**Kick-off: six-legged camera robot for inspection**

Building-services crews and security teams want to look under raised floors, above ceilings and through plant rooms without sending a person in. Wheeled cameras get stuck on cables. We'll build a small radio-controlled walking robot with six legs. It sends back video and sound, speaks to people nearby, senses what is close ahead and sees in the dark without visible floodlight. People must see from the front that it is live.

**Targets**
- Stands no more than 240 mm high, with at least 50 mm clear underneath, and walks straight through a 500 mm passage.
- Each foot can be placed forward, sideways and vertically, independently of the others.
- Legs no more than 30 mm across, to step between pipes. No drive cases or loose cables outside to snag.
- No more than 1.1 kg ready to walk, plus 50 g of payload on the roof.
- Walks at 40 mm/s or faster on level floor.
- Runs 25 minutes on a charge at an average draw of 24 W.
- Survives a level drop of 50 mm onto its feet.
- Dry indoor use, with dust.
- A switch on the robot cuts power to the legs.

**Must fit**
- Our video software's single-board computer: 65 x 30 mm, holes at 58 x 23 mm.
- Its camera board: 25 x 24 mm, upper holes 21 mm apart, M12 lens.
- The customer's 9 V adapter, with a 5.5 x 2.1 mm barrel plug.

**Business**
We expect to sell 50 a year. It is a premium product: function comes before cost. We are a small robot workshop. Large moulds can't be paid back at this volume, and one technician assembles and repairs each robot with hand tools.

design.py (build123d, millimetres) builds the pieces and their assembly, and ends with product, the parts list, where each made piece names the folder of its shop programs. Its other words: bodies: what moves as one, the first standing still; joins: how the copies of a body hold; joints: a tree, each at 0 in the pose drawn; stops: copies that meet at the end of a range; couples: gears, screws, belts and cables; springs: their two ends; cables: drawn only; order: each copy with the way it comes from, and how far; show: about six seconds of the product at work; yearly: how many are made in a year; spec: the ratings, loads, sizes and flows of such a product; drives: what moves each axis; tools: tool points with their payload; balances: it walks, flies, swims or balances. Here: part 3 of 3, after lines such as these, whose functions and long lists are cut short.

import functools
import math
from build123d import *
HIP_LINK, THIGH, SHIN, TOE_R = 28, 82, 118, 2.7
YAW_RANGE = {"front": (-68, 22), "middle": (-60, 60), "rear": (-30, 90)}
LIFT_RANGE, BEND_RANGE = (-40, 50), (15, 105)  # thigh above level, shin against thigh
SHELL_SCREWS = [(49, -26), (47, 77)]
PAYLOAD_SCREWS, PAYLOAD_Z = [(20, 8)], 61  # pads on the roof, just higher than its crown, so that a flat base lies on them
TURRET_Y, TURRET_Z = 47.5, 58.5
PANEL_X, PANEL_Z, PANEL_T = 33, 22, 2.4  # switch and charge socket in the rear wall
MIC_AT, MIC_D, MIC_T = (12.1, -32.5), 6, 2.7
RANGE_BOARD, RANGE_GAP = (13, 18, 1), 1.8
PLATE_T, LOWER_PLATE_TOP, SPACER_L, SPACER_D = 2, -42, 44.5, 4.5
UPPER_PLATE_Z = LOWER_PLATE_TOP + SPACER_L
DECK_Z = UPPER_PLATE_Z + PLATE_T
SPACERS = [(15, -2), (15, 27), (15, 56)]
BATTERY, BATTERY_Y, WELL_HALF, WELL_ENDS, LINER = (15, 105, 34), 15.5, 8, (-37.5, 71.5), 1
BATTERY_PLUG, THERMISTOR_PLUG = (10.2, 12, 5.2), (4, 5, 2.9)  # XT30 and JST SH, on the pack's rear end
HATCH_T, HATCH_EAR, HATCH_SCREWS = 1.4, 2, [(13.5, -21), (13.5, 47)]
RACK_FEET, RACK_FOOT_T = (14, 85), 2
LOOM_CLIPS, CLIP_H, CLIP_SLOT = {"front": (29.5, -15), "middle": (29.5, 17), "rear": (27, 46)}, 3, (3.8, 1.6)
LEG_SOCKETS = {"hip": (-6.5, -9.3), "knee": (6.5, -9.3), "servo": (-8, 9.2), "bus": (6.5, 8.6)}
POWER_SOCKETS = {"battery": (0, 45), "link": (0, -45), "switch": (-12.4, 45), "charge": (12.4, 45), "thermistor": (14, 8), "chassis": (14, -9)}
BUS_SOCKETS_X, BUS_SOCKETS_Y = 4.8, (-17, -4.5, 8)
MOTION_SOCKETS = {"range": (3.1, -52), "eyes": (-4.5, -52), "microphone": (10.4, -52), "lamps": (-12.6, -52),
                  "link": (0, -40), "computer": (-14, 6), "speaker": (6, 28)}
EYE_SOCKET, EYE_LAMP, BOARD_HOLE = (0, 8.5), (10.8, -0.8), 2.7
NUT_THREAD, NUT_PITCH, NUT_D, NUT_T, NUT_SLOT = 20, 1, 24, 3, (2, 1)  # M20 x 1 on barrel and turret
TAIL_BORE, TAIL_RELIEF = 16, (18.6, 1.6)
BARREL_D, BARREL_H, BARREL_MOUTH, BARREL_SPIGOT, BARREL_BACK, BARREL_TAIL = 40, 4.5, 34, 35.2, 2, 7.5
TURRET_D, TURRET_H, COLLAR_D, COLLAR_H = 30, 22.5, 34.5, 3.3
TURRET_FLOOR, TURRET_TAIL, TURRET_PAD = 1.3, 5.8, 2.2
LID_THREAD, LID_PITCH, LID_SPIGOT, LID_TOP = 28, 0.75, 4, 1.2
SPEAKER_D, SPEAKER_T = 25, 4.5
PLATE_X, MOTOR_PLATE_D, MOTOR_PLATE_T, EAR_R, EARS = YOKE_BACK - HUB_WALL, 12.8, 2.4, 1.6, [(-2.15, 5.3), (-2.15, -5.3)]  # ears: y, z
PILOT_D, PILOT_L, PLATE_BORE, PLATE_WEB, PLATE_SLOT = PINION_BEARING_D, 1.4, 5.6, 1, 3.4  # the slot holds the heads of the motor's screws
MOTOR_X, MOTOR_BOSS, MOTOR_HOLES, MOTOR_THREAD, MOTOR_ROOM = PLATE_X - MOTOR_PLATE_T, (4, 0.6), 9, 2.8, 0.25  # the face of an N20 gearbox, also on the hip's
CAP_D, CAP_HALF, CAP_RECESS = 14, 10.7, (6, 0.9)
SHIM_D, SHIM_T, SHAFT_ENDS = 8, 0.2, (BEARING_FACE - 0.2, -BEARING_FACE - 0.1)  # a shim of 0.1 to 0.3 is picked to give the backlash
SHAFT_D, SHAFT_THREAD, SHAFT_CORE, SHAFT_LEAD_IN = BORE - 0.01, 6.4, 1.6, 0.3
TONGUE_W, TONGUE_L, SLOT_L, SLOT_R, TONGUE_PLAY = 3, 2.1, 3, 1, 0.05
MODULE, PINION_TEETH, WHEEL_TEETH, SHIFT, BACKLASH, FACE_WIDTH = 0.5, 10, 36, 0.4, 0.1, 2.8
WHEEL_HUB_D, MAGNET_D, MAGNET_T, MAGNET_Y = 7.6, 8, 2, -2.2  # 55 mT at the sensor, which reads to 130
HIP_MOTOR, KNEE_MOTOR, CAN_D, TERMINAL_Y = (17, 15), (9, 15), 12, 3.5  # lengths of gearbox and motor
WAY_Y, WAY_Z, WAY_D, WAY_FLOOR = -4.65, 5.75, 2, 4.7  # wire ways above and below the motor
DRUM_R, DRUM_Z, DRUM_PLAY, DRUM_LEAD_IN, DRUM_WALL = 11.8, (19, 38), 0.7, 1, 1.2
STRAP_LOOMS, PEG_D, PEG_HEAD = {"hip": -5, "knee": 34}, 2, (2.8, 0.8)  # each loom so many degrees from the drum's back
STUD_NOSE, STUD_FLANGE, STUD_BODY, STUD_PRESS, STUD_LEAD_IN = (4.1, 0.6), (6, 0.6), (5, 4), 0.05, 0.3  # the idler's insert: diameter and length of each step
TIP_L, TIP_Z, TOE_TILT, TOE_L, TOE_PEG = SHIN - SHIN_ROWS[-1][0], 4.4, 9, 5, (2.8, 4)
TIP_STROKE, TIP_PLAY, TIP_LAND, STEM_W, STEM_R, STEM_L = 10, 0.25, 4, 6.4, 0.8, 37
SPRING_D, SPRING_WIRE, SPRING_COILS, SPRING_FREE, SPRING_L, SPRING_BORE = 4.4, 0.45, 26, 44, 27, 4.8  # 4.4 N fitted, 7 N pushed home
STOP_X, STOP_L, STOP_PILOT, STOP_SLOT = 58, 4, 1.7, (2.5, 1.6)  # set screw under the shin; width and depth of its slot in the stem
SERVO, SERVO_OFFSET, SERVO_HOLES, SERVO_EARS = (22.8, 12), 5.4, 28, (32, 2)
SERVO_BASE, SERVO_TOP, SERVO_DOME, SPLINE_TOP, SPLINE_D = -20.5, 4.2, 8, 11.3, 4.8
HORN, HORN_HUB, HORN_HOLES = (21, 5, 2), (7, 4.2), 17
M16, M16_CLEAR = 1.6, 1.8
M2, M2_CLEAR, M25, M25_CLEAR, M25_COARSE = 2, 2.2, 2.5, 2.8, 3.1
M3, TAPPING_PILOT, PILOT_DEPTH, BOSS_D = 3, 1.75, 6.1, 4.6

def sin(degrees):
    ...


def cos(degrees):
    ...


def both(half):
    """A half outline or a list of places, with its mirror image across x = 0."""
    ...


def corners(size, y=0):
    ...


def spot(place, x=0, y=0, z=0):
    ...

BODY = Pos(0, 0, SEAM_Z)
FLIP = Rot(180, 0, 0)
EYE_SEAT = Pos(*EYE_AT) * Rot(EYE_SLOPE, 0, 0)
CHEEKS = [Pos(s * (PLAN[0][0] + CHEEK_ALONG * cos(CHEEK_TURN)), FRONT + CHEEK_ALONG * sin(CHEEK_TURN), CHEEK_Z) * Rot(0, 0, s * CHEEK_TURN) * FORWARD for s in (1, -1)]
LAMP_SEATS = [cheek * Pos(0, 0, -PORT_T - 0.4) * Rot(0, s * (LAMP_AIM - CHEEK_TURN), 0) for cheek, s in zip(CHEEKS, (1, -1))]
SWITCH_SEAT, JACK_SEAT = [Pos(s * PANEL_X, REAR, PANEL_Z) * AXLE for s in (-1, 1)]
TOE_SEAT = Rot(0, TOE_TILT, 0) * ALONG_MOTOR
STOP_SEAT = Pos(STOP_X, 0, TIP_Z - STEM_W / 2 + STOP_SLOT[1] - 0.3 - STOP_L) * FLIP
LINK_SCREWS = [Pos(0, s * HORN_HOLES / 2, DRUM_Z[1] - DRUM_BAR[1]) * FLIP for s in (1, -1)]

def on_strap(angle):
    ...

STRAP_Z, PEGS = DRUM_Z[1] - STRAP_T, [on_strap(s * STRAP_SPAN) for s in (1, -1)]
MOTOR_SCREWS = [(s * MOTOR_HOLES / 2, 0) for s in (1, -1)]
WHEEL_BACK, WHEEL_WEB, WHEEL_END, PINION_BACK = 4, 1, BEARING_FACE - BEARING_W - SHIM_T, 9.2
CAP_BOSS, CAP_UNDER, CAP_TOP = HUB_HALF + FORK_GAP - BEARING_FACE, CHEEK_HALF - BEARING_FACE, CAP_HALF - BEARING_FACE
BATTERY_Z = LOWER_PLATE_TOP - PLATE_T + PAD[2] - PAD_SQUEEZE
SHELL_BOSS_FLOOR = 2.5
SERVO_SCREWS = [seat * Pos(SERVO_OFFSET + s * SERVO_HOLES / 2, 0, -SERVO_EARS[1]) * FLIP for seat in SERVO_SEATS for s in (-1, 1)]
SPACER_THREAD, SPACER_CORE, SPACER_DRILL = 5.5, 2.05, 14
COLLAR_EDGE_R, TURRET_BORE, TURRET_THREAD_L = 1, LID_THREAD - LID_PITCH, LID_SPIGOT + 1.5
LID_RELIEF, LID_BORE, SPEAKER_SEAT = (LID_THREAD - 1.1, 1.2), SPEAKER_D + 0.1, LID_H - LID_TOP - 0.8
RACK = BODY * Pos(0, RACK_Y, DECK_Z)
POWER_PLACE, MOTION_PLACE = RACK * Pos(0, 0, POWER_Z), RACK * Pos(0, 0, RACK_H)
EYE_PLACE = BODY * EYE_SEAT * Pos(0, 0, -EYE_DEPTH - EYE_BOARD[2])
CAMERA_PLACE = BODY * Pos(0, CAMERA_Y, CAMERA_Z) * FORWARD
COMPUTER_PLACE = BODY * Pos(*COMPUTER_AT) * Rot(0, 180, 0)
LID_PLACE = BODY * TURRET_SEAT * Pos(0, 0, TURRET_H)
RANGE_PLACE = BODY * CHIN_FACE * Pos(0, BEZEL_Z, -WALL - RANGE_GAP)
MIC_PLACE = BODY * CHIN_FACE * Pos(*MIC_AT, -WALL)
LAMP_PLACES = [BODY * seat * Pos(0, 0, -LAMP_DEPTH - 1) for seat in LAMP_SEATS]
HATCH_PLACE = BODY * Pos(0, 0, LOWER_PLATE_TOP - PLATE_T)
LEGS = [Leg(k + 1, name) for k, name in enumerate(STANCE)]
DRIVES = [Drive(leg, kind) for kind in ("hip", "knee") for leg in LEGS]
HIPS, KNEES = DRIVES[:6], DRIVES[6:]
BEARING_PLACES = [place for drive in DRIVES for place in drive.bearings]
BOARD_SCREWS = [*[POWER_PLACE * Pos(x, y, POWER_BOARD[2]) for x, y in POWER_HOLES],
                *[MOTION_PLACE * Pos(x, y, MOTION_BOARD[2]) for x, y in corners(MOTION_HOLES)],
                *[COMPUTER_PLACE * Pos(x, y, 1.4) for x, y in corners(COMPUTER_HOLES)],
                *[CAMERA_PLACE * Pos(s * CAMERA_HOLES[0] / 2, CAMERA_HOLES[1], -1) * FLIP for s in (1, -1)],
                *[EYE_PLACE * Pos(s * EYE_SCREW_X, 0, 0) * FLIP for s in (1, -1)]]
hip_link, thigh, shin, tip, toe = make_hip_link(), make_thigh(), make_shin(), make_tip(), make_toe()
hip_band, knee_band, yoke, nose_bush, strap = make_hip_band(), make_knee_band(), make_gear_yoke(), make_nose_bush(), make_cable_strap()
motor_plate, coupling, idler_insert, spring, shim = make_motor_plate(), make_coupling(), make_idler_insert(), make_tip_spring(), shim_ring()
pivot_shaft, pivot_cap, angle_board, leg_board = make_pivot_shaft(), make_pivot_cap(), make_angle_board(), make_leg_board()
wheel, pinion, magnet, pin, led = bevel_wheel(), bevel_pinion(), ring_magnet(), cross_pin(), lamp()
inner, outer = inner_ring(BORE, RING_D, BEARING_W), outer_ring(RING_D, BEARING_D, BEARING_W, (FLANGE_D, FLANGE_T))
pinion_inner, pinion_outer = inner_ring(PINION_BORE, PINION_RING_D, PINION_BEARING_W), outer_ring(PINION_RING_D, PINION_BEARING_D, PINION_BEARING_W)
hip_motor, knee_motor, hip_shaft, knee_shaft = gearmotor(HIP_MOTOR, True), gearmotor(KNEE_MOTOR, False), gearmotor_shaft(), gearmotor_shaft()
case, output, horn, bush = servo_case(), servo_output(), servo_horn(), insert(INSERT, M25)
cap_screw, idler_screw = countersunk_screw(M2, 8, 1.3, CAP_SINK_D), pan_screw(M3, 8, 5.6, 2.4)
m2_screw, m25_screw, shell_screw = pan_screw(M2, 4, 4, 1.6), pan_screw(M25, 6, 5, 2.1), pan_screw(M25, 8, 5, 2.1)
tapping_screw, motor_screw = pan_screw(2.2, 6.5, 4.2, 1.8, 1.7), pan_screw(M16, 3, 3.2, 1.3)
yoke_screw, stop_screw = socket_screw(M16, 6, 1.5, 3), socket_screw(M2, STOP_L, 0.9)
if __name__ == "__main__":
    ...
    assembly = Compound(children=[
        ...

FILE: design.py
        *[leg.hip * hip_link for leg in LEGS],  # Hip link
        *[leg.hip * Pos(0, 0, STRAP_Z) * strap for leg in LEGS],  # Cable strap
        *[leg.thigh * thigh for leg in LEGS],  # Thigh
        *[leg.shin * shin for leg in LEGS],  # Shin
        *[leg.tip * tip for leg in LEGS],  # Tip
        *[leg.tip * TOE_SEAT * toe for leg in LEGS],  # Toe
        *[leg.spring * spring for leg in LEGS],  # Tip spring
        *[leg.shin * STOP_SEAT * stop_screw for leg in LEGS],  # Tip stop screw
        *[drive.frame * hip_band for drive in HIPS],  # Hip band
        *[drive.frame * knee_band for drive in KNEES],  # Knee band
        *[drive.frame * yoke for drive in DRIVES],  # Gear yoke
        *[drive.bush * nose_bush for drive in DRIVES],  # Nose bush
        *[drive.plate * motor_plate for drive in DRIVES],  # Motor plate
        *[drive.plate * Pos(x, y, PLATE_WEB) * motor_screw for drive in DRIVES for x, y in MOTOR_SCREWS],  # Motor screw, thread lock
        *[place * yoke_screw for drive in DRIVES for place in drive.yoke_screws],  # Yoke screw, thread lock
        *[drive.case * hip_motor for drive in HIPS],  # Hip gearmotor
        *[drive.rotor * hip_shaft for drive in HIPS],  # Hip gearmotor shaft
        *[drive.case * knee_motor for drive in KNEES],  # Knee gearmotor
        *[drive.rotor * knee_shaft for drive in KNEES],  # Knee gearmotor shaft
        *[drive.pinion * pinion for drive in DRIVES],  # Bevel pinion
        *[drive.coupling * coupling for drive in DRIVES],  # Coupling
        *[drive.pinion_bearing * pinion_outer for drive in DRIVES],  # Pinion bearing outer ring
        *[drive.pinion_bearing * pinion_inner for drive in DRIVES],  # Pinion bearing inner ring
        *[drive.axle * wheel for drive in DRIVES],  # Bevel wheel
        *[drive.axle * Pos(0, 0, WHEEL_END) * shim for drive in DRIVES],  # Wheel shim
        *[drive.axle * Pos(0, 0, MAGNET_Y) * magnet for drive in DRIVES],  # Encoder magnet
        *[drive.sensor * angle_board for drive in DRIVES],  # Encoder board
        *[drive.axle * pivot_shaft for drive in DRIVES],  # Pivot shaft
        *[drive.pin * pin for drive in DRIVES],  # Cross pin
        *[place * pivot_cap for drive in DRIVES for place in drive.caps],  # Pivot cap
        *[place * outer for place in BEARING_PLACES],  # Bearing outer ring
        *[place * inner for place in BEARING_PLACES],  # Bearing inner ring
        *[place * Pos(0, 0, CAP_TOP - CAP_RECESS[1]) * cap_screw for drive in DRIVES for place in drive.caps],  # Cap screw, thread lock
        *[BODY * place * m2_screw for place in SERVO_SCREWS],  # Servo screw
        *[leg.horn * FLIP * m2_screw for leg in LEGS],  # Horn screw
        *[leg.hip * place * m2_screw for leg in LEGS for place in LINK_SCREWS],  # Link screw, thread lock
        *[RACK * Pos(x, y, RACK_FOOT_T) * m2_screw for x, y in corners(RACK_FEET)],  # Rack screw
        *[HATCH_PLACE * Pos(x, y, -HATCH_EAR) * FLIP * m2_screw for x, y in both(HATCH_SCREWS)],  # Hatch screw
        *[BODY * Pos(x, y, DECK_Z) * m25_screw for x, y in both(SPACERS)],  # Spacer screw
        *[HATCH_PLACE * Pos(x, y, 0) * FLIP * m25_screw for x, y in both(SPACERS)],  # Spacer screw

        *[BODY * Pos(x, y, UPPER_PLATE_Z - SHELL_BOSS_FLOOR) * FLIP * shell_screw for x, y in both(SHELL_SCREWS)],  # Shell screw
        *[BODY * Pos(x, y, DECK_Z) * FLIP * bush for x, y in both(SHELL_SCREWS)],  # Insert
        *[BODY * Pos(x, y, PAYLOAD_Z) * bush for x, y in both(PAYLOAD_SCREWS)],  # Insert
        *[place * tapping_screw for place in BOARD_SCREWS],  # Board screw
    ])


# ================================================================ the product
def at(place, x=0, y=0, z=0):
    return [round(v, 4) for v in spot(place, x, y, z)]


def way(place, x=0, y=0, z=0):
    return [round(v, 6) for v in spot(place, x, y, z) - place.position]


def copies(piece, first, last):
    return [f"{piece}-{k}" for k in range(first, last + 1)]


def put(names, direction=None, travel=30, path=None):
    step = {"put": [names] if isinstance(names, str) else names}
    return step | ({"path": path} if path else {"from": direction, "travel": travel} if direction else {})


def thread(male, d, pitch, start, end, x=0, y=0):
    return {"male": male, "d": d, "pitch": pitch, "from": [x, y, start], "to": [x, y, end]}


def made(folder, material, finish, **more):
    return {"folder": folder, "material": material, "finish": finish, **more}


def bought(name, finish, grams, **more):
    return {"bought": name, "finish": finish, "grams": grams, **more}


def screw(name):
    return {"bought": name, "finish": "blackened steel"}


ABOVE, BELOW, AHEAD, BEHIND = [0, 0, 1], [0, 0, -1], [0, -1, 0], [0, 1, 0]
BLACK, ANODISED, ALUMINIUM, SHEET = "#232426 plastic", "#26272a anodised aluminium", "aluminium 6061-T6", "aluminium 5052-H32"
GEAR_STEEL, JOINT_ALLOY = "case-hardening steel 16MnCr5", "aluminium 7075-T6"
BEARING, IDLER_BEARING = "flanged ball bearing MF106ZZ 6 x 10 x 3", "flanged ball bearing F683ZZ 3 x 7 x 3"
PINION_BEARING, FACE_THREADS = "ball bearing MR85ZZ 5 x 8 x 2.5", [thread(False, M16, 0.35, 0, -MOTOR_THREAD, y, x) for x, y in MOTOR_SCREWS]
HIP_UNIT = ("geared coreless DC motor 12 x 32, 7.4 V, steel planetary gearbox 256:1, 66 rpm, 0.22 N m rated, 0.45 N m peak, 0.95 A stall, "
            "two M1.6 face holes, shaft cut to 4, with suppression capacitor")
KNEE_UNIT = ("geared DC motor N20, 7.4 V, steel spur gears 380:1, 104 rpm, 0.1 N m rated, 0.25 N m peak, 2 A stall, "
             "two M1.6 face holes, shaft cut to 4, with suppression capacitor")
SERVO_UNIT = "metal-gear micro servo 23 x 12 x 29, 7.4 V, 180 degrees, 0.42 N m stall, with potentiometer"

PIECES = {
    "Upper shell": made("upper_shell", "PA12", BLACK),
    "Lower shell": made("lower_shell", "PA12", BLACK),
    "Battery hatch": made("battery_hatch", "PA12", BLACK),
    "Board rack": made("board_rack", "PA12", "grey plastic"),
    "Battery pad": made("battery_pad", "foam", "dark grey foam"),
    "Upper plate": made("upper_plate", SHEET, "aluminium"),
    "Lower plate": made("lower_plate", SHEET, ANODISED),
    "Spacer": made("spacer", ALUMINIUM, "aluminium", threads=[thread(False, M25, 0.45, 0, SPACER_THREAD), thread(False, M25, 0.45, SPACER_L, SPACER_L - SPACER_THREAD)]),
    "Camera barrel": made("camera_barrel", ALUMINIUM, ANODISED, threads=[thread(True, NUT_THREAD, NUT_PITCH, -BARREL_TAIL, -BARREL_BACK - TAIL_RELIEF[1])]),
    "Turret": made("turret", ALUMINIUM, ANODISED, threads=[thread(True, NUT_THREAD, NUT_PITCH, -TURRET_TAIL, -TAIL_RELIEF[1]),
                                                           thread(False, LID_THREAD, LID_PITCH, TURRET_H, TURRET_H - TURRET_THREAD_L)]),
    "Turret cap": made("turret_cap", ALUMINIUM, ANODISED, threads=[thread(True, LID_THREAD, LID_PITCH, -LID_SPIGOT, -LID_RELIEF[1])]),
    "Ring nut": made("ring_nut", ALUMINIUM, "aluminium", threads=[thread(False, NUT_THREAD, NUT_PITCH, 0, NUT_T)]),
    "Chin bezel": made("chin_bezel", ALUMINIUM, ANODISED),
    "Cheek port": made("cheek_port", "acrylic", "#0b0b0d plastic"),
    "Eye lens": made("eye_lens", "acrylic", "#ff3018 plastic"),
    "Hip link": made("hip_link", "PA12", BLACK),
    "Thigh": made("thigh", "PA12", BLACK),
    "Shin": made("shin", "PA12", BLACK),
    "Tip": made("tip", "PA12", BLACK),
    "Tip spring": made("tip_spring", "spring steel", "steel"),
    "Toe": made("toe", "rubber NR", "black rubber"),
    "Hip band": made("hip_band", "PA12", BLACK),
    "Knee band": made("knee_band", "PA12", BLACK),
    "Cable strap": made("cable_strap", "rubber EPDM", "black rubber"),
    "Idler insert": made("idler_insert", "brass C360", "brass", threads=[thread(False, M3, 0.5, 0, STUD_NOSE[1] + STUD_FLANGE[1] + STUD_BODY[1])]),
    "Gear yoke": made("gear_yoke", JOINT_ALLOY, ANODISED),
    "Motor plate": made("motor_plate", JOINT_ALLOY, "aluminium", threads=[thread(False, M16, 0.35, MOTOR_PLATE_T, 0, *ear) for ear in EARS]),
    "Coupling": made("coupling", "alloy steel 42CrMo4", "steel"),
    "Nose bush": made("nose_bush", "phosphor bronze", "bronze"),
    "Pivot shaft": made("pivot_shaft", JOINT_ALLOY, "aluminium",
                        threads=[thread(False, M2, 0.4, end - s * SLOT_L, end - s * SHAFT_THREAD) for end, s in zip(SHAFT_ENDS, (1, -1))]),
    "Pivot cap": made("pivot_cap", JOINT_ALLOY, ANODISED),
    "Power board": made("power_board", "FR4", "green"),
    "Motion board": made("motion_board", "FR4", "green"),
    "Leg board": made("leg_board", "FR4", "green"),
    "Encoder board": made("encoder_board", "FR4", "green"),
    "Eye board": made("eye_board", "FR4", "green"),
    "Bevel pinion": bought("cut straight bevel pinion, module 0.5, 10 teeth, case-hardened 60 HRC, on a 3 mm D shank with a 2 mm spigot", "steel", 0.55, material=GEAR_STEEL),
    "Bevel wheel": bought("cut straight bevel gear, module 0.5, 36 teeth, case-hardened 60 HRC, bore 6, soft hub", "steel", 3, material=GEAR_STEEL),
    "Wheel shim": bought("shim ring 6 x 8 x 0.2", "steel", 0.03),
    "Hip gearmotor": bought(HIP_UNIT, "steel", 16, threads=FACE_THREADS),
    "Hip gearmotor shaft": bought(HIP_UNIT, "steel", 0.45),
    "Knee gearmotor": bought(KNEE_UNIT, "steel", 8.8, threads=FACE_THREADS),
    "Knee gearmotor shaft": bought(KNEE_UNIT, "steel", 0.45),
    "Yaw servo": bought(SERVO_UNIT, "#27408b plastic", 12.6),
    "Yaw servo output": bought(SERVO_UNIT, "brass", 0.9, threads=[thread(False, M2, 0.4, SPLINE_TOP, SPLINE_TOP - 4.5)]),
    "Servo horn": bought("aluminium double servo horn, 20 teeth, M2 holes 17 apart", "aluminium", 0.6,
                         threads=[thread(False, M2, 0.4, 0, HORN[2], y=s * HORN_HOLES / 2) for s in (1, -1)]),
    "Bearing outer ring": bought(BEARING, "steel", 0.5),
    "Bearing inner ring": bought(BEARING, "steel", 0.25),
    "Pinion bearing outer ring": bought(PINION_BEARING, "steel", 0.22),
    "Pinion bearing inner ring": bought(PINION_BEARING, "steel", 0.12),
    "Idler bearing outer ring": bought(IDLER_BEARING, "steel", 0.35),
    "Idler bearing inner ring": bought(IDLER_BEARING, "steel", 0.15),
    "Encoder magnet": bought("ring magnet 8 x 6 x 2, N42, diametric, for the angle encoder", "nickel", 0.33),
    "Cross pin": bought("hardened dowel pin ISO 8734 2 m6 x 12", "steel", 0.3),
    "Battery": bought("lithium polymer battery 2S 7.4 V 1.8 Ah 25C with protection board, balancer, XT30 plug and 10k thermistor on its own plug", "#3060b0 plastic", 98),
    "Video computer": bought("Raspberry Pi Zero 2 W single-board computer with radio and antenna, 5 V 2 W", "green", 11),
    "Camera": bought("camera module 25 x 24 for Raspberry Pi, 8 megapixels, with M12 lens, no infrared-cut filter", "#0c0d10 plastic", 8),
    "Range sensor": bought("time-of-flight range sensor module VL53L1X, 3.3 V", "#101010 plastic", 0.5),
    "Microphone": bought("electret microphone capsule 6 x 2.7", "aluminium", 0.2),
    "Speaker": bought("speaker 25 mm 8 ohm 1 W", "black plastic", 3.5),
    "Infrared lamp": bought("infrared LED 3 mm, 850 nm, 60 degree beam, 1.5 V 100 mA", "clear", 0.1),
    "Power switch": bought("latching push switch, 7 mm panel hole, 30 V 3 A", "black plastic", 2, threads=[thread(True, 7, 0.75, 3, -PANEL_T)]),
    "Switch nut": bought("panel nut M7 x 0.75", "blackened steel", 0.6, threads=[thread(False, 7, 0.75, 0, 1.8)]),
    "Charge socket": {"bought": "JACK 5.5x2.1", "finish": "black plastic"},
    "Socket nut": {"bought": "ISO4035 M8x1"},
    "Insert": {"bought": "INSERT M2.5x4"},
    # Walking shakes them: every screw that goes into metal, and both ring nuts, are fitted with thread locker.
    "Cap screw, thread lock": screw("ISO10642 M2x8"),
    "Motor screw, thread lock": screw("ISO7045 M1.6x3"),
    "Yoke screw, thread lock": screw("ISO4762 M1.6x6"),
    "Tip stop screw": bought("set screw ISO 4026 M2 x 4, which forms its own thread in the nylon", "blackened steel", 0.08, threads=[thread(True, M2, -0.4, 0, -STOP_L)]),
    "Idler screw, thread lock": screw("ISO7045 M3x8"),
    **{name: screw("ISO7045 M2x4") for name in ("Servo screw", "Horn screw", "Link screw, thread lock", "Rack screw", "Hatch screw")},
    "Spacer screw": screw("ISO7045 M2.5x6"),
    "Shell screw": screw("ISO7045 M2.5x8"),
    "Board screw": screw("TAPPING 2.2x6.5"),
}

# Hip and knee: the gearmotor through the 3.6:1 bevel pair at 92%. The peak is set by the bridge's current limit, below what the gearbox bears:
# 0.6 to 0.7 A, which is 0.39 to 0.45 N m at the hip's gearbox and 0.2 to 0.22 at the knee's.
# The leg board reads both currents and backs off before a winding overheats.
# Walking with the payload, the worst leg asks 0.51 N m of its hip and 0.22 N m of its knee. Speeds are those of a leg in the air.
RATINGS = {"yaw": dict(rated=0.2, peak=0.42, speed=300), "hip": dict(rated=0.72, peak=1.3, speed=100), "knee": dict(rated=0.33, peak=0.65, speed=165)}
BODIES, JOINTS, COUPLES, MOTORS, STOPS, SPRINGS = {"frame": ["Upper plate-1"]}, [], [], [], [], []
JOINS = [["Eye lens-1", "Upper shell-1", "glue"], ["Eye lens-2", "Upper shell-1", "glue"], ["Chin bezel-1", "Lower shell-1", "glue"],
         ["Range sensor-1", "Lower shell-1", "glue"], ["Microphone-1", "Lower shell-1", "glue"], ["Speaker-1", "Turret cap-1", "glue"],
         ["Battery pad-1", "Battery hatch-1", "glue"], ["Battery pad-2", "Lower shell-1", "glue"],
         *[[name, "Upper shell-1", "glue"] for name in copies("Cheek port", 1, 2) + copies("Infrared lamp", 1, 2)],
         *[[name, "Upper shell-1", "press"] for name in copies("Insert", 1, 6)],  # the knurled inserts are melted in
         *[[f"Idler insert-{k}", f"Hip link-{k}", "press"] for k in range(1, 7)]]


def hinge(name, on, moves, place, axis, limits=None):
    JOINTS.append({"name": name, "type": "hinge", "on": on, "moves": moves, "at": at(place), "axis": axis} | ({"range": [round(v, 1) for v in limits]} if limits else {}))


for leg in LEGS:
    k = leg.number
    BODIES[f"{leg.name} hip link"] = [*[f"{piece}-{k}" for piece in ("Hip link", "Yaw servo output", "Servo horn", "Horn screw", "Idler insert", "Idler bearing inner ring",
                                                                     "Idler screw, thread lock", "Cable strap")], *copies("Link screw, thread lock", 2 * k - 1, 2 * k)]
    BODIES[f"{leg.name} thigh"] = [f"Thigh-{k}"]
    BODIES[f"{leg.name} shin"] = [f"Shin-{k}", f"Tip stop screw-{k}", f"Tip spring-{k}"]
    BODIES[f"{leg.name} tip"] = [f"Tip-{k}", f"Toe-{k}"]
    hinge(f"{leg.name} yaw", "frame", f"{leg.name} hip link", leg.root, [0, 0, leg.side], [end - leg.yaw for end in YAW_RANGE[leg.row]])
    MOTORS.append({"joint": f"{leg.name} yaw", "by": [f"Yaw servo-{k}", f"Yaw servo output-{k}"], **RATINGS["yaw"]})
    JOINS += [[f"Toe-{k}", f"Tip-{k}", "glue"], [f"Cable strap-{k}", f"Hip link-{k}", "snap"], [f"Idler bearing outer ring-{k}", "Lower plate-1", "glue"]]

# A drive comes apart cold, with a hex key: caps, link, band, then the two yoke screws, which free the motor to the rear and the gear head to the front.
# Only the bearings' outer rings, the pinion in its coupling and the magnet are bonded; the encoder board has a dab of silicone that peels off.
for drive in DRIVES:
    leg, inners, outers = drive.leg, drive.some("Bearing inner ring", 2), [*drive.some("Bearing outer ring", 2), drive.one("Pinion bearing outer ring")]
    yoke, wheel, shaft, pin, pinion = map(drive.one, ("Gear yoke", "Bevel wheel", "Pivot shaft", "Cross pin", "Bevel pinion"))
    BODIES[drive.on] += [yoke, *map(drive.one, ("Nose bush", "Motor plate", "Encoder board")), drive.motor, drive.band, *outers,
                         *drive.some("Motor screw, thread lock", 2), *drive.some("Yoke screw, thread lock", 2)]
    BODIES[drive.moves] += [wheel, drive.one("Wheel shim"), drive.one("Encoder magnet"), shaft, pin, *drive.some("Pivot cap", 2), *drive.some("Cap screw, thread lock", 2), *inners]
    BODIES[f"{drive.name} pinion"] = [pinion, drive.one("Coupling"), drive.output, drive.one("Pinion bearing inner ring")]
    limits = [end - leg.lift for end in LIFT_RANGE] if drive.kind == "hip" else [leg.bend - end for end in reversed(BEND_RANGE)]
    hinge(drive.name, drive.on, drive.moves, drive.frame, way(drive.frame, y=-1), limits)
    hinge(f"{drive.name} pinion", drive.on, f"{drive.name} pinion", drive.case, way(drive.frame, x=-1))
    COUPLES.append({"follows": f"{drive.name} pinion", "drive": drive.name, "ratio": WHEEL_TEETH / PINION_TEETH, "between": [pinion, wheel]})
    MOTORS.append({"joint": drive.name, "by": [drive.motor, drive.output], **RATINGS[drive.kind]})
    JOINS += [*[[ring, yoke, "glue"] for ring in outers], [drive.one("Nose bush"), yoke, "press"], [pinion, drive.one("Coupling"), "glue"],
              [pin, shaft, "press"], [pin, wheel, "press"], [drive.band, drive.housing, "snap"],
              [drive.one("Encoder board"), drive.housing, "glue"], [drive.one("Encoder magnet"), wheel, "glue"]]

for k, leg in enumerate(LEGS, 1):
    shin, tip = f"{leg.name} shin", f"{leg.name} tip"
    JOINTS.append({"name": tip, "type": "slide", "on": shin, "moves": tip, "at": at(leg.tip, -TIP_L, 0, TIP_Z), "axis": way(leg.shin, x=-1), "range": [0, TIP_STROKE]})
    STOPS += [{"joint": tip, "at": 0, "between": [f"Tip-{k}", f"Tip stop screw-{k}"]}, {"joint": tip, "at": TIP_STROKE, "between": [f"Tip-{k}", f"Shin-{k}"]}]
    SPRINGS.append({"copy": f"Tip spring-{k}", "from": [shin, at(leg.spring)], "to": [tip, at(leg.spring, z=SPRING_L)]})


def rings(bearing, number):
    return [f"{bearing} {ring} ring-{number}" for ring in ("outer", "inner")]


def gear_housing(drive):
    """The gear head is built in the open, shimmed, greased and tried. It slides into its link from the front, and the motor from behind."""
    nose, back, left, right = way(drive.frame, x=1), way(drive.frame, x=-1), way(drive.frame, y=1), way(drive.frame, y=-1)
    return [{"group": f"{drive.name} wheel", "steps": [put(drive.one("Bevel wheel")), put(drive.one("Encoder magnet"), right, 8)]},
            {"group": f"{drive.name} pinion", "steps": [
                put(drive.one("Coupling")), put(drive.one("Bevel pinion"), nose, 8), put(rings("Pinion bearing", drive.number), back, 8)]},
            {"group": f"{drive.name} gear head", "steps": [
                put(drive.one("Gear yoke")), put(drive.one("Nose bush"), back, 18),
                put(f"@{drive.name} wheel", path=[way(drive.frame, y=0.8), way(drive.frame, x=20)]), put(drive.one("Wheel shim"), left, 8),
                put(rings("Bearing", 2 * drive.number - 1), left, 8), put(rings("Bearing", 2 * drive.number), right, 8),
                put(drive.one("Pivot shaft"), left, 18), put(drive.one("Cross pin"), way(drive.pin, z=1), 16), put(f"@{drive.name} pinion", back, 18)]},
            {"group": f"{drive.name} motor", "steps": [
                put([drive.motor, drive.output]), put(drive.one("Motor plate"), nose, 8), put(drive.some("Motor screw, thread lock", 2), nose, 8)]},
            {"group": f"{drive.name} drive", "steps": [
                put(drive.housing), put(f"@{drive.name} gear head", nose, 24), put(f"@{drive.name} motor", back, 84),
                *[put(name, path=[way(drive.frame, x=6.2), way(drive.frame, z=math.copysign(0.4, z)), way(drive.frame, x=20)])
                  for name, (y, z) in zip(drive.some("Yoke screw, thread lock", 2), EARS)],
                put(drive.one("Encoder board"), nose, 18), put(drive.band, nose, 18)]}]


def pivot(drive):
    caps = zip(drive.some("Pivot cap", 2), drive.some("Cap screw, thread lock", 2), drive.caps)
    return [step for cap, cap_screw, place in caps for step in (put(cap, way(place, z=1), 8), put(cap_screw, way(place, z=1), 10))]


def whole_leg(leg, hip, knee):
    """The knee's drive is built first: its loom goes through the hip link before the hip's gear head and motor do."""
    k, down = leg.number, way(leg.tip, x=1)
    return [*gear_housing(knee), *gear_housing(hip),
            {"group": f"{leg.name} foot", "steps": [put(f"Tip-{k}"), put(f"Toe-{k}", way(leg.tip * TOE_SEAT, z=-1), 10), put(f"Tip spring-{k}", way(leg.tip, x=-1), 20)]},
            {"group": leg.name, "steps": [
                put(f"@{hip.name} drive"), put(f"Idler insert-{k}", BELOW, 8),
                put(f"@{knee.name} drive", way(leg.thigh, x=1), 25), *pivot(hip), put(f"Cable strap-{k}", ABOVE, 8),
                put(f"Shin-{k}", way(leg.shin, x=1), 25), *pivot(knee), put(f"@{leg.name} foot", down, 55), put(f"Tip stop screw-{k}", way(leg.shin, z=-1), 8)]}]


ROOF_OUT, ROOF_IN = way(EYE_SEAT, z=1), way(EYE_SEAT, z=-1)
ORDER = [
    *[step for parts in zip(LEGS, HIPS, KNEES) for step in whole_leg(*parts)],
    {"group": "turret cap", "steps": [put("Turret cap-1"), put("Speaker-1", BELOW, 15)]},
    {"group": "head", "steps": [
        put("Upper shell-1"), put(copies("Insert", 1, 4), BELOW, 15), put(copies("Insert", 5, 6), ABOVE, 15), put(copies("Eye lens", 1, 2), ROOF_OUT, 8),
        put("Camera barrel-1", AHEAD, 15), put("Ring nut-1", BEHIND, 30), put("Camera-1", BEHIND, 30), put(copies("Board screw", 13, 14), BEHIND, 10),
        *[step for k, cheek in enumerate(CHEEKS, 1) for step in (put(f"Cheek port-{k}", way(cheek, z=1), 8), put(f"Infrared lamp-{k}", way(LAMP_SEATS[k - 1], z=-1), 10))],
        put("Turret-1", ABOVE, 15), put("Ring nut-2", BELOW, 15), put("@turret cap", ABOVE, 12),
        put("Eye board-1", ROOF_IN, 15), put(copies("Board screw", 15, 16), ROOF_IN, 10),
        put("Video computer-1", BELOW, 55), put(copies("Board screw", 9, 12), BELOW, 10),
        put("Power switch-1", AHEAD, 15), put(["Charge socket-1", "Switch nut-1"], BEHIND, 25), put("Socket nut-1", AHEAD, 15)]},
    {"group": "belly", "steps": [
        put("Lower shell-1"), put("Chin bezel-1", AHEAD, 8), put("Microphone-1", path=[[0, 7.5, 0], [0, 0, 45]]),
        put("Range sensor-1", path=[[0, 0, 8.3], [0, 8.5, 0], [0, 0, 45]]), put("Battery pad-2", BELOW, 45)]},
    {"group": "lower plate", "steps": [put("Lower plate-1"), *[put(rings("Idler bearing", k), ABOVE, 8) for k in range(1, 7)]]},
    {"group": "hatch", "steps": [put("Battery hatch-1"), put("Battery pad-1", ABOVE, 8)]},
    put("Upper plate-1"),
    *[put([f"Yaw servo-{k}", f"Yaw servo output-{k}"], ABOVE, 20) for k in range(1, 7)],
    put(copies("Servo screw", 1, 12), ABOVE, 25), put(copies("Servo horn", 1, 6), BELOW, 10), put(copies("Horn screw", 1, 6), BELOW, 10),
    put(copies("Spacer", 1, 6), BELOW, 10), put(copies("Spacer screw", 1, 6), ABOVE, 10), put("@belly", BELOW, 55),
    # Each leg is screwed to its horn before the next comes. The servo screws are tightened last, so that each servo finds its idler's axis.
    *[step for k, leg in enumerate(LEGS, 1) for step in (put(f"@{leg.name}", BELOW, 30), put(copies("Link screw, thread lock", 2 * k - 1, 2 * k), BELOW, 35))],
    put("@lower plate", BELOW, 15), put(copies("Spacer screw", 7, 12), BELOW, 10), put(copies("Idler screw, thread lock", 1, 6), BELOW, 12),
    put("Board rack-1", ABOVE, 30), put(copies("Rack screw", 1, 4), ABOVE, 10), put("Power board-1", ABOVE, 30), put(copies("Board screw", 1, 4), ABOVE, 10),
    put(copies("Leg board", 1, 6), ABOVE, 30), put("Motion board-1", ABOVE, 10), put(copies("Board screw", 5, 8), ABOVE, 10),
    put("@head", ABOVE, 45), put(copies("Shell screw", 1, 4), BELOW, 25),
    put("Battery-1", BELOW, 45), put("@hatch", BELOW, 10), put(copies("Hatch screw", 1, 4), BELOW, 10),
]


def lead(d, colours, *points, tails=None):
    """Cores laid together through (body, point) pairs; a third item fixes their direction there. Each may run on by a tail of its own."""
    def headings(points):
        runs = [(Vector(b[1]) - Vector(a[1])).normalized() for a, b in zip(points, points[1:])]
        return [(Vector(point[2]) if len(point) > 2 else before + after).normalized() for point, before, after in zip(points, runs[:1] + runs, runs + runs[-1:])]

    count = len(colours)
    lay = d / 2 / sin(180 / count) if count > 1 else 0
    for k, colour in enumerate(colours):
        trunk, core = headings(points), []
        side = Plane((0, 0, 0), z_dir=trunk[0]).x_dir
        for (body, place, *fixed), before, heading in zip(points, trunk[:1] + trunk, trunk):
            side -= (before + heading) * (side.dot(heading) / (1 + before.dot(heading)))
            laid = Vector(place) + (side * cos(360 * k / count) + heading.cross(side) * sin(360 * k / count)) * lay
            core.append((body, fixed[1][k] if fixed and fixed[1] else laid, *fixed))
        core += tails[k] if tails else []
        CABLES.append({"d": d, "finish": f"{colour} rubber", "through": [[point[0], list(point[1]), list(heading)] for point, heading in zip(core, headings(core))]})


def inside(*points):
    return [("frame", at(BODY, *point)) for point in points]


def plug(place, socket, height, pins=(), row=(1, 0), **direction):
    """A cable's end, with each core's pin so far along the socket's row."""
    x, y = socket
    return ("frame", at(place, x, y, height), way(place, **direction), [at(place, x + pin * row[0], y + pin * row[1], height) for pin in pins])


# Rails: battery 7.4 V, 1.8 Ah -> XT30 -> 15 A fuse on the power board.
#   Motor rail 7.4 V, 10 A (15 A peak), through a transistor that the power switch and the motion board both must hold on;
#   one bus lead a leg (rail, ground, data; 2.1 A peak), each behind its own 2 A fuse, to its leg board.
#   5 V, 2 A, through a 2 A fuse and the power switch from the power board's converter,
#   by the link to the motion board, and on to the video computer and the amplifier.
#   3.3 V from a regulator on the motion board (sensors) and on each leg board (controller, encoders).
# Each leg board: servo lead to the yaw servo (its own driver and potentiometer); hip loom and knee loom, each with
#   two wires from one half of the DRV8847 (0.75 A; the hip's through a choke) to the gearmotor and a yellow four-core cable to the encoder board;
#   both looms have the same pin-out. No brakes, no fan.
# Motion board: leads to range sensor, microphone, eye board, both infrared lamps, speaker and video computer; no two plugs are alike.
# Video computer: ribbon to the camera. Power board: leads to the power switch, which is the stop, the charge socket and the chassis;
#   the first two plug in at its rear edge, in the open mouth of the rack.
# Charging: 9 V adapter -> socket -> 1 A fuse -> cut-off above 9.85 V -> two-cell charger on the power board, 8.4 V at 0.7 A,
#   only while the pack's thermistor, on a lead of its own, reads 0 to 45 C.
CABLES = []
LOOM_PINS, BUS_PINS, SH_PINS, ALONG_Y = {"hip": (1.5, 2.5, -1), "knee": (-1.5, -2.5, 1)}, (2.5, 0, -2.5), {2: (-0.5, 0.5), 3: (-1.5, -0.5, 1)}, (0, 1)
CORE_D, PAIR, LOOM = 0.8, ("red", "black"), ("red", "black", "yellow")
# The slack that each leg's looms keep in the belly for the whole swing of the yaw axis: x outward, y, z.
LOOM_BIGHTS = {"left front": [(27.5, -12.5, -3.5), (21, -8.5, -7.5), (12, -9, -3), (5.5, -14, -2.5)],
               "left middle": [(28, 14, -5), (22, 8, -9), (20, -1, -6), (21, -6.5, -3)],
               "left rear": [(26, 43, -4), (21.5, 36, -8), (20.5, 27, -6), (23, 20.5, -3)],
               "right front": [(29.5, -12, -4), (27.5, -6, -10), (21.5, -3.5, -10), (16.5, -7.5, -5)],
               "right middle": [(30, 14.5, -5), (27, 7, -13), (20.5, 5, -13), (17.5, 8.5, -6.5), (20, 8, -2)],
               "right rear": [(26, 45.5, -3), (21, 44, -8.5), (14.5, 40.5, -6.5), (14, 34.5, -3.5)]}
THIGH_COIL = [(11, -4.3, 1.5), (14.5, -4.4, -0.2), (18, -2.2, -4), (21.5, 2.8, -3.6), (24.5, 3.6, 1.6), (27.5, 0, 4), (31.5, -0.6, 1.6)]  # slack for the hip's swing
SERVO_LOOPS = {"front": (30, -22, 31), "middle": (37, 20, 31), "rear": (36, 60, 30)}

for leg, hip, knee in zip(LEGS, HIPS, KNEES):
    def drop(socket, aside):
        """From the leg board through its clip and the upper plate, and in a bight to the back of the hip link."""
        (x, y), hole = LOOM_CLIPS[leg.row], on_strap(STRAP_LOOMS[socket])
        clear = spot(leg.board, *LEG_SOCKETS[socket], 9 + aside / 2) + Vector(0, -4.5, aside + 0.6)
        return [plug(leg.board, LEG_SOCKETS[socket], 5, LOOM_PINS[socket], z=1), ("frame", list(clear)),
                plug(BODY, (leg.side * (x + aside), y), DECK_Z + CLIP_H / 2, z=-1),
                *inside(*[(leg.side * x, y, z + aside) for x, y, z in LOOM_BIGHTS[leg.name]]), (hip.on, at(leg.hip, -DRUM_R - 5, -1.2 - 2 * aside, DRUM_Z[1] + 3.6 + aside / 2)),
                (hip.on, at(leg.hip, hole[0] - 2, hole[1], DRUM_Z[1] + 2.8)), (hip.on, at(leg.hip, *hole, STRAP_Z + 0.5), BELOW, None)]

    def within(drive, *points):
        return [(drive.on, at(drive.frame, *point)) for point in points]

    def terminals(drive, *lead_in):
        return [within(drive, *[(drive.motor_end - x, y, 0.8) for x in lead_in], (drive.motor_end - 1.5, y, 0)) for y in (TERMINAL_Y, -TERMINAL_Y)]

    to_encoder = [(x, WAY_Y, -WAY_Z) for x in (-26, -18, -12)] + [(-7, WAY_Y + 0.2, -WAY_Z), (-3.4, -3.4, -WAY_Z - 0.6)]
    lead(CORE_D, LOOM, *drop("hip", -1),
         tails=[*terminals(hip), within(hip, (-50.6, -1.2, 0.9), (-49.8, -4.6, 1.2), (-47.4, -6.6, 0.8), (-42, -6.1, -3), (-36, WAY_Y, -WAY_Z), *to_encoder)])
    lead(CORE_D, LOOM, *drop("knee", 1),
         *within(hip, (-48.2, -5.9, 2.9), (-44.6, -5.2, 4.8), *[(x, WAY_Y, WAY_Z) for x in (-41, -34, -26, -18, -12)], (-7, WAY_Y + 0.2, WAY_Z + 0.1), (-1, WAY_Y + 0.3, 6.3)),
         *within(knee, *[(x - THIGH, y, z) for x, y, z in THIGH_COIL]),
         tails=[*terminals(knee, 5), within(knee, (-46, -1.5, -3), (-41, -3.6, -WAY_Z), *to_encoder)])
    x, y, z = SERVO_LOOPS[leg.row]
    lead(0.9, ("red", "brown", "orange"), plug(leg.servo, (SERVO_OFFSET, 0), SERVO_BASE, z=-1), *inside((leg.side * x, y, z)), plug(leg.board, LEG_SOCKETS["servo"], 6, (0, 2, -2), z=-1))
    lead(1.2, ("red", "black", "blue"), plug(POWER_PLACE, (leg.side * BUS_SOCKETS_X, BUS_SOCKETS_Y[(leg.number - 1) % 3]), 8, BUS_PINS, ALONG_Y, z=1),
         plug(leg.board, LEG_SOCKETS["bus"], -7, BUS_PINS, z=1))

# The battery's lead is long enough for its plug to come out through the hatch; the head's leads let it be lifted 50 mm to unplug them.
lead(2, PAIR, plug(BODY, (0, BATTERY_Y + BATTERY[1] / 2 - 2), BATTERY_Z + BATTERY[2] + BATTERY_PLUG[2] / 2, (-2.5, 2.5), y=1),
     *inside((-7, 74.5, -7), (-19, 73.5, -10), (-30, 77, -9), (-29, 85, -4), (-18, 87, 1), (-8, 88, 5), (-1.5, 86.5, 12), (0, 78, 15.5)),
     plug(POWER_PLACE, (0, POWER_SOCKETS["battery"][1] - 7), 3.5, (-2.5, 2.5), y=-1))
lead(CORE_D, ("white", "white"), plug(BODY, (0, BATTERY_Y + BATTERY[1] / 2 - 2), BATTERY_Z + BATTERY[2] + BATTERY_PLUG[2] + THERMISTOR_PLUG[2] / 2, (-0.5, 0.5), y=1),
     *inside((6, 73, -3), (19, 73.5, -8), (30, 77, -8), (29, 85, -4), (18, 87, 1), (9, 88, 6), (6, 87, 16), (7, 78, 23), (12, 58, 24.5), (13.5, 45, 23.5)),
     plug(POWER_PLACE, POWER_SOCKETS["thermistor"], 5.3, (0.5, -0.5), ALONG_Y, z=-1))
for s, seat, depth, socket, pins in ((-1, SWITCH_SEAT, 19, "switch", (1, -1)), (1, JACK_SEAT, 13, "charge", (2, -2))):
    lead(1.1, PAIR, plug(BODY * seat, (0, 0), -depth, z=-1), *inside((s * 38, 68.5, 18), (s * 44, 72, 14.5), (s * 40, 82, 11), (s * 27, 88.5, 11), (s * 16, 87.5, 14)),
         plug(POWER_PLACE, POWER_SOCKETS[socket], 3.5, pins, y=-1))
lead(1, ["green"], plug(POWER_PLACE, POWER_SOCKETS["chassis"], 0, z=-1), plug(BODY, SPACERS[1], DECK_Z + 2.1, z=-1))
lead(1.2, ("red", "black", "grey"), plug(POWER_PLACE, POWER_SOCKETS["link"], 3.5, (-5, -3, 1), y=-1), *inside((0, -24, 23)),
     plug(MOTION_PLACE, MOTION_SOCKETS["link"], -2.5, (5, 3, -1), y=1))
lead(1.1, ("red", "black", "grey"), plug(MOTION_PLACE, MOTION_SOCKETS["computer"], 3.5, (-3, -1, 2), y=-1), *inside((-19, 29, 39), (-32, 34, 39), (-43, 29, 39), (-38, 19, 39), (-22, 18, 40)), plug(COMPUTER_PLACE, (14, 11.5), 1.4, z=-1))
lead(0.3, ["orange"], plug(CAMERA_PLACE, (0, -6.5), -3.5, z=-1), *inside((-4, -52, 24), (-14, -42, 32), (-32, -22, 40), (-39, -1, 45)), plug(COMPUTER_PLACE, (32, 0), 2, x=-1))
for socket, colours, pins, start, points in (
        ("range", LOOM, SH_PINS[3], plug(RANGE_PLACE, (0, 5), -RANGE_BOARD[2], z=-1), [(0, -55, -24), (1, -44, 4), (3, -32, 31)]),
        ("microphone", PAIR, SH_PINS[2], plug(MIC_PLACE, (0, 0), -MIC_T, z=-1), [(10, -56, -23), (8.5, -44, 4), (10, -32, 31)]),
        ("eyes", PAIR, (-1, 1), plug(EYE_PLACE, EYE_SOCKET, 2.5, SH_PINS[2][::-1], y=1), [(4, -23, 46), (18, -17, 44), (32, -24, 42), (22, -35, 39.5), (4, -34, 38.5), (-3.5, -29, 37)]),
        ("lamps", PAIR, (1, 2), plug(LAMP_PLACES[0], (0, 0), -3, z=-1), [(37, -42, 25), (28, -41, 33), (12, -45, 35), (-4, -42, 35.5), (-11, -32, 36)]),
        ("lamps", PAIR, (-2, -1), plug(LAMP_PLACES[1], (0, 0), -3, z=-1), [(-37, -42, 25), (-29, -39, 31), (-17, -35, 35)])):
    lead(CORE_D, colours, start, *inside(*points), plug(MOTION_PLACE, MOTION_SOCKETS[socket], 2.5, pins, y=1))
lead(CORE_D, PAIR, plug(LID_PLACE, (0, 0), SPEAKER_SEAT - SPEAKER_T, z=-1), *inside((0, TURRET_Y + 1, 54), (-8, 56, 47), (-16, 70, 45), (-4, 80, 44), (10, 74, 46), (7, 63, 47)), plug(MOTION_PLACE, MOTION_SOCKETS["speaker"], 7, (-1, 1), z=-1))

STRIDE, STEP_HEIGHT, TUCK, TURN, TURN_LIFT = 46, 20, 15, 14, 12  # a middle foot bears its side alone, so it walks drawn in
TRIPODS = ([LEGS[0], LEGS[2], LEGS[4]], [LEGS[1], LEGS[3], LEGS[5]])


def stance(feet, seconds):
    """Each tripod's feet so far behind and above their places, drawn in and swung round."""
    return {"move": {joint: value for legs, foot in zip(TRIPODS, feet) for leg in legs for joint, value in leg.reach(*foot).items()}, "seconds": seconds}


SET_OFF = [((0, STEP_HEIGHT, TUCK), (0, 0)), ((-STRIDE / 2, 0, TUCK), (STRIDE / 2, 0))]
GAIT = [((0, 0, TUCK), (0, STEP_HEIGHT, TUCK)), ((STRIDE / 2, 0, TUCK), (-STRIDE / 2, 0, TUCK)),
        ((0, STEP_HEIGHT, TUCK), (0, 0, TUCK)), ((-STRIDE / 2, 0, TUCK), (STRIDE / 2, 0, TUCK))]
SPIN = [((0, 0, TUCK, TURN), (0, 0, TUCK)), ((0, 0, TUCK, TURN / 2), (0, TURN_LIFT, TUCK, TURN / 2)), ((0, 0, TUCK), (0, 0, TUCK, TURN)),
        ((0, TURN_LIFT), (0, 0, TUCK, TURN / 2)), ((0, 0), (0, 0, TUCK)), ((0, 0), (0, TURN_LIFT)), ((0, 0), (0, 0))]
SHOW = [{"light": True, "seconds": 0.2}, *[stance(feet, 0.3) for feet in SET_OFF + GAIT + GAIT[:3] + SPIN],
        {"move": {"left front hip": 26, "left front knee": 55, "left front yaw": -18}, "seconds": 0.7},
        {"move": {"left front yaw": 12}, "seconds": 0.4},
        {"move": {"left front hip": 0, "left front knee": 0, "left front yaw": 0}, "seconds": 0.7}]

product = {
    "name": "Six-legged spider robot",
    "yearly": 50,
    "pieces": PIECES,
    "bodies": BODIES,
    "joins": JOINS,
    "joints": JOINTS,
    "stops": STOPS,
    "springs": SPRINGS,
    "couples": COUPLES,
    "drives": MOTORS,
    "tools": [{"on": "Upper shell-1", "at": at(BODY, 0, PAYLOAD_SCREWS[0][1], PAYLOAD_Z), "payload_kg": 0.05},  # carried on the roof's two pads
              {"on": "Toe-1", "at": at(LEGS[0].tip), "payload_kg": 0}],
    "balances": True,
    "order": ORDER,
    "cables": CABLES,
    "show": SHOW,
    "spec": {"grams": 910,
             "volts": 7.4, "watts": 24, "run_hours": 0.42,
             "loads": [{"on": "Toe-2", "newtons": 4.7, "way": ABOVE, "at": at(LEGS[1].tip)}]},  # half of the weight and payload on one foot
}
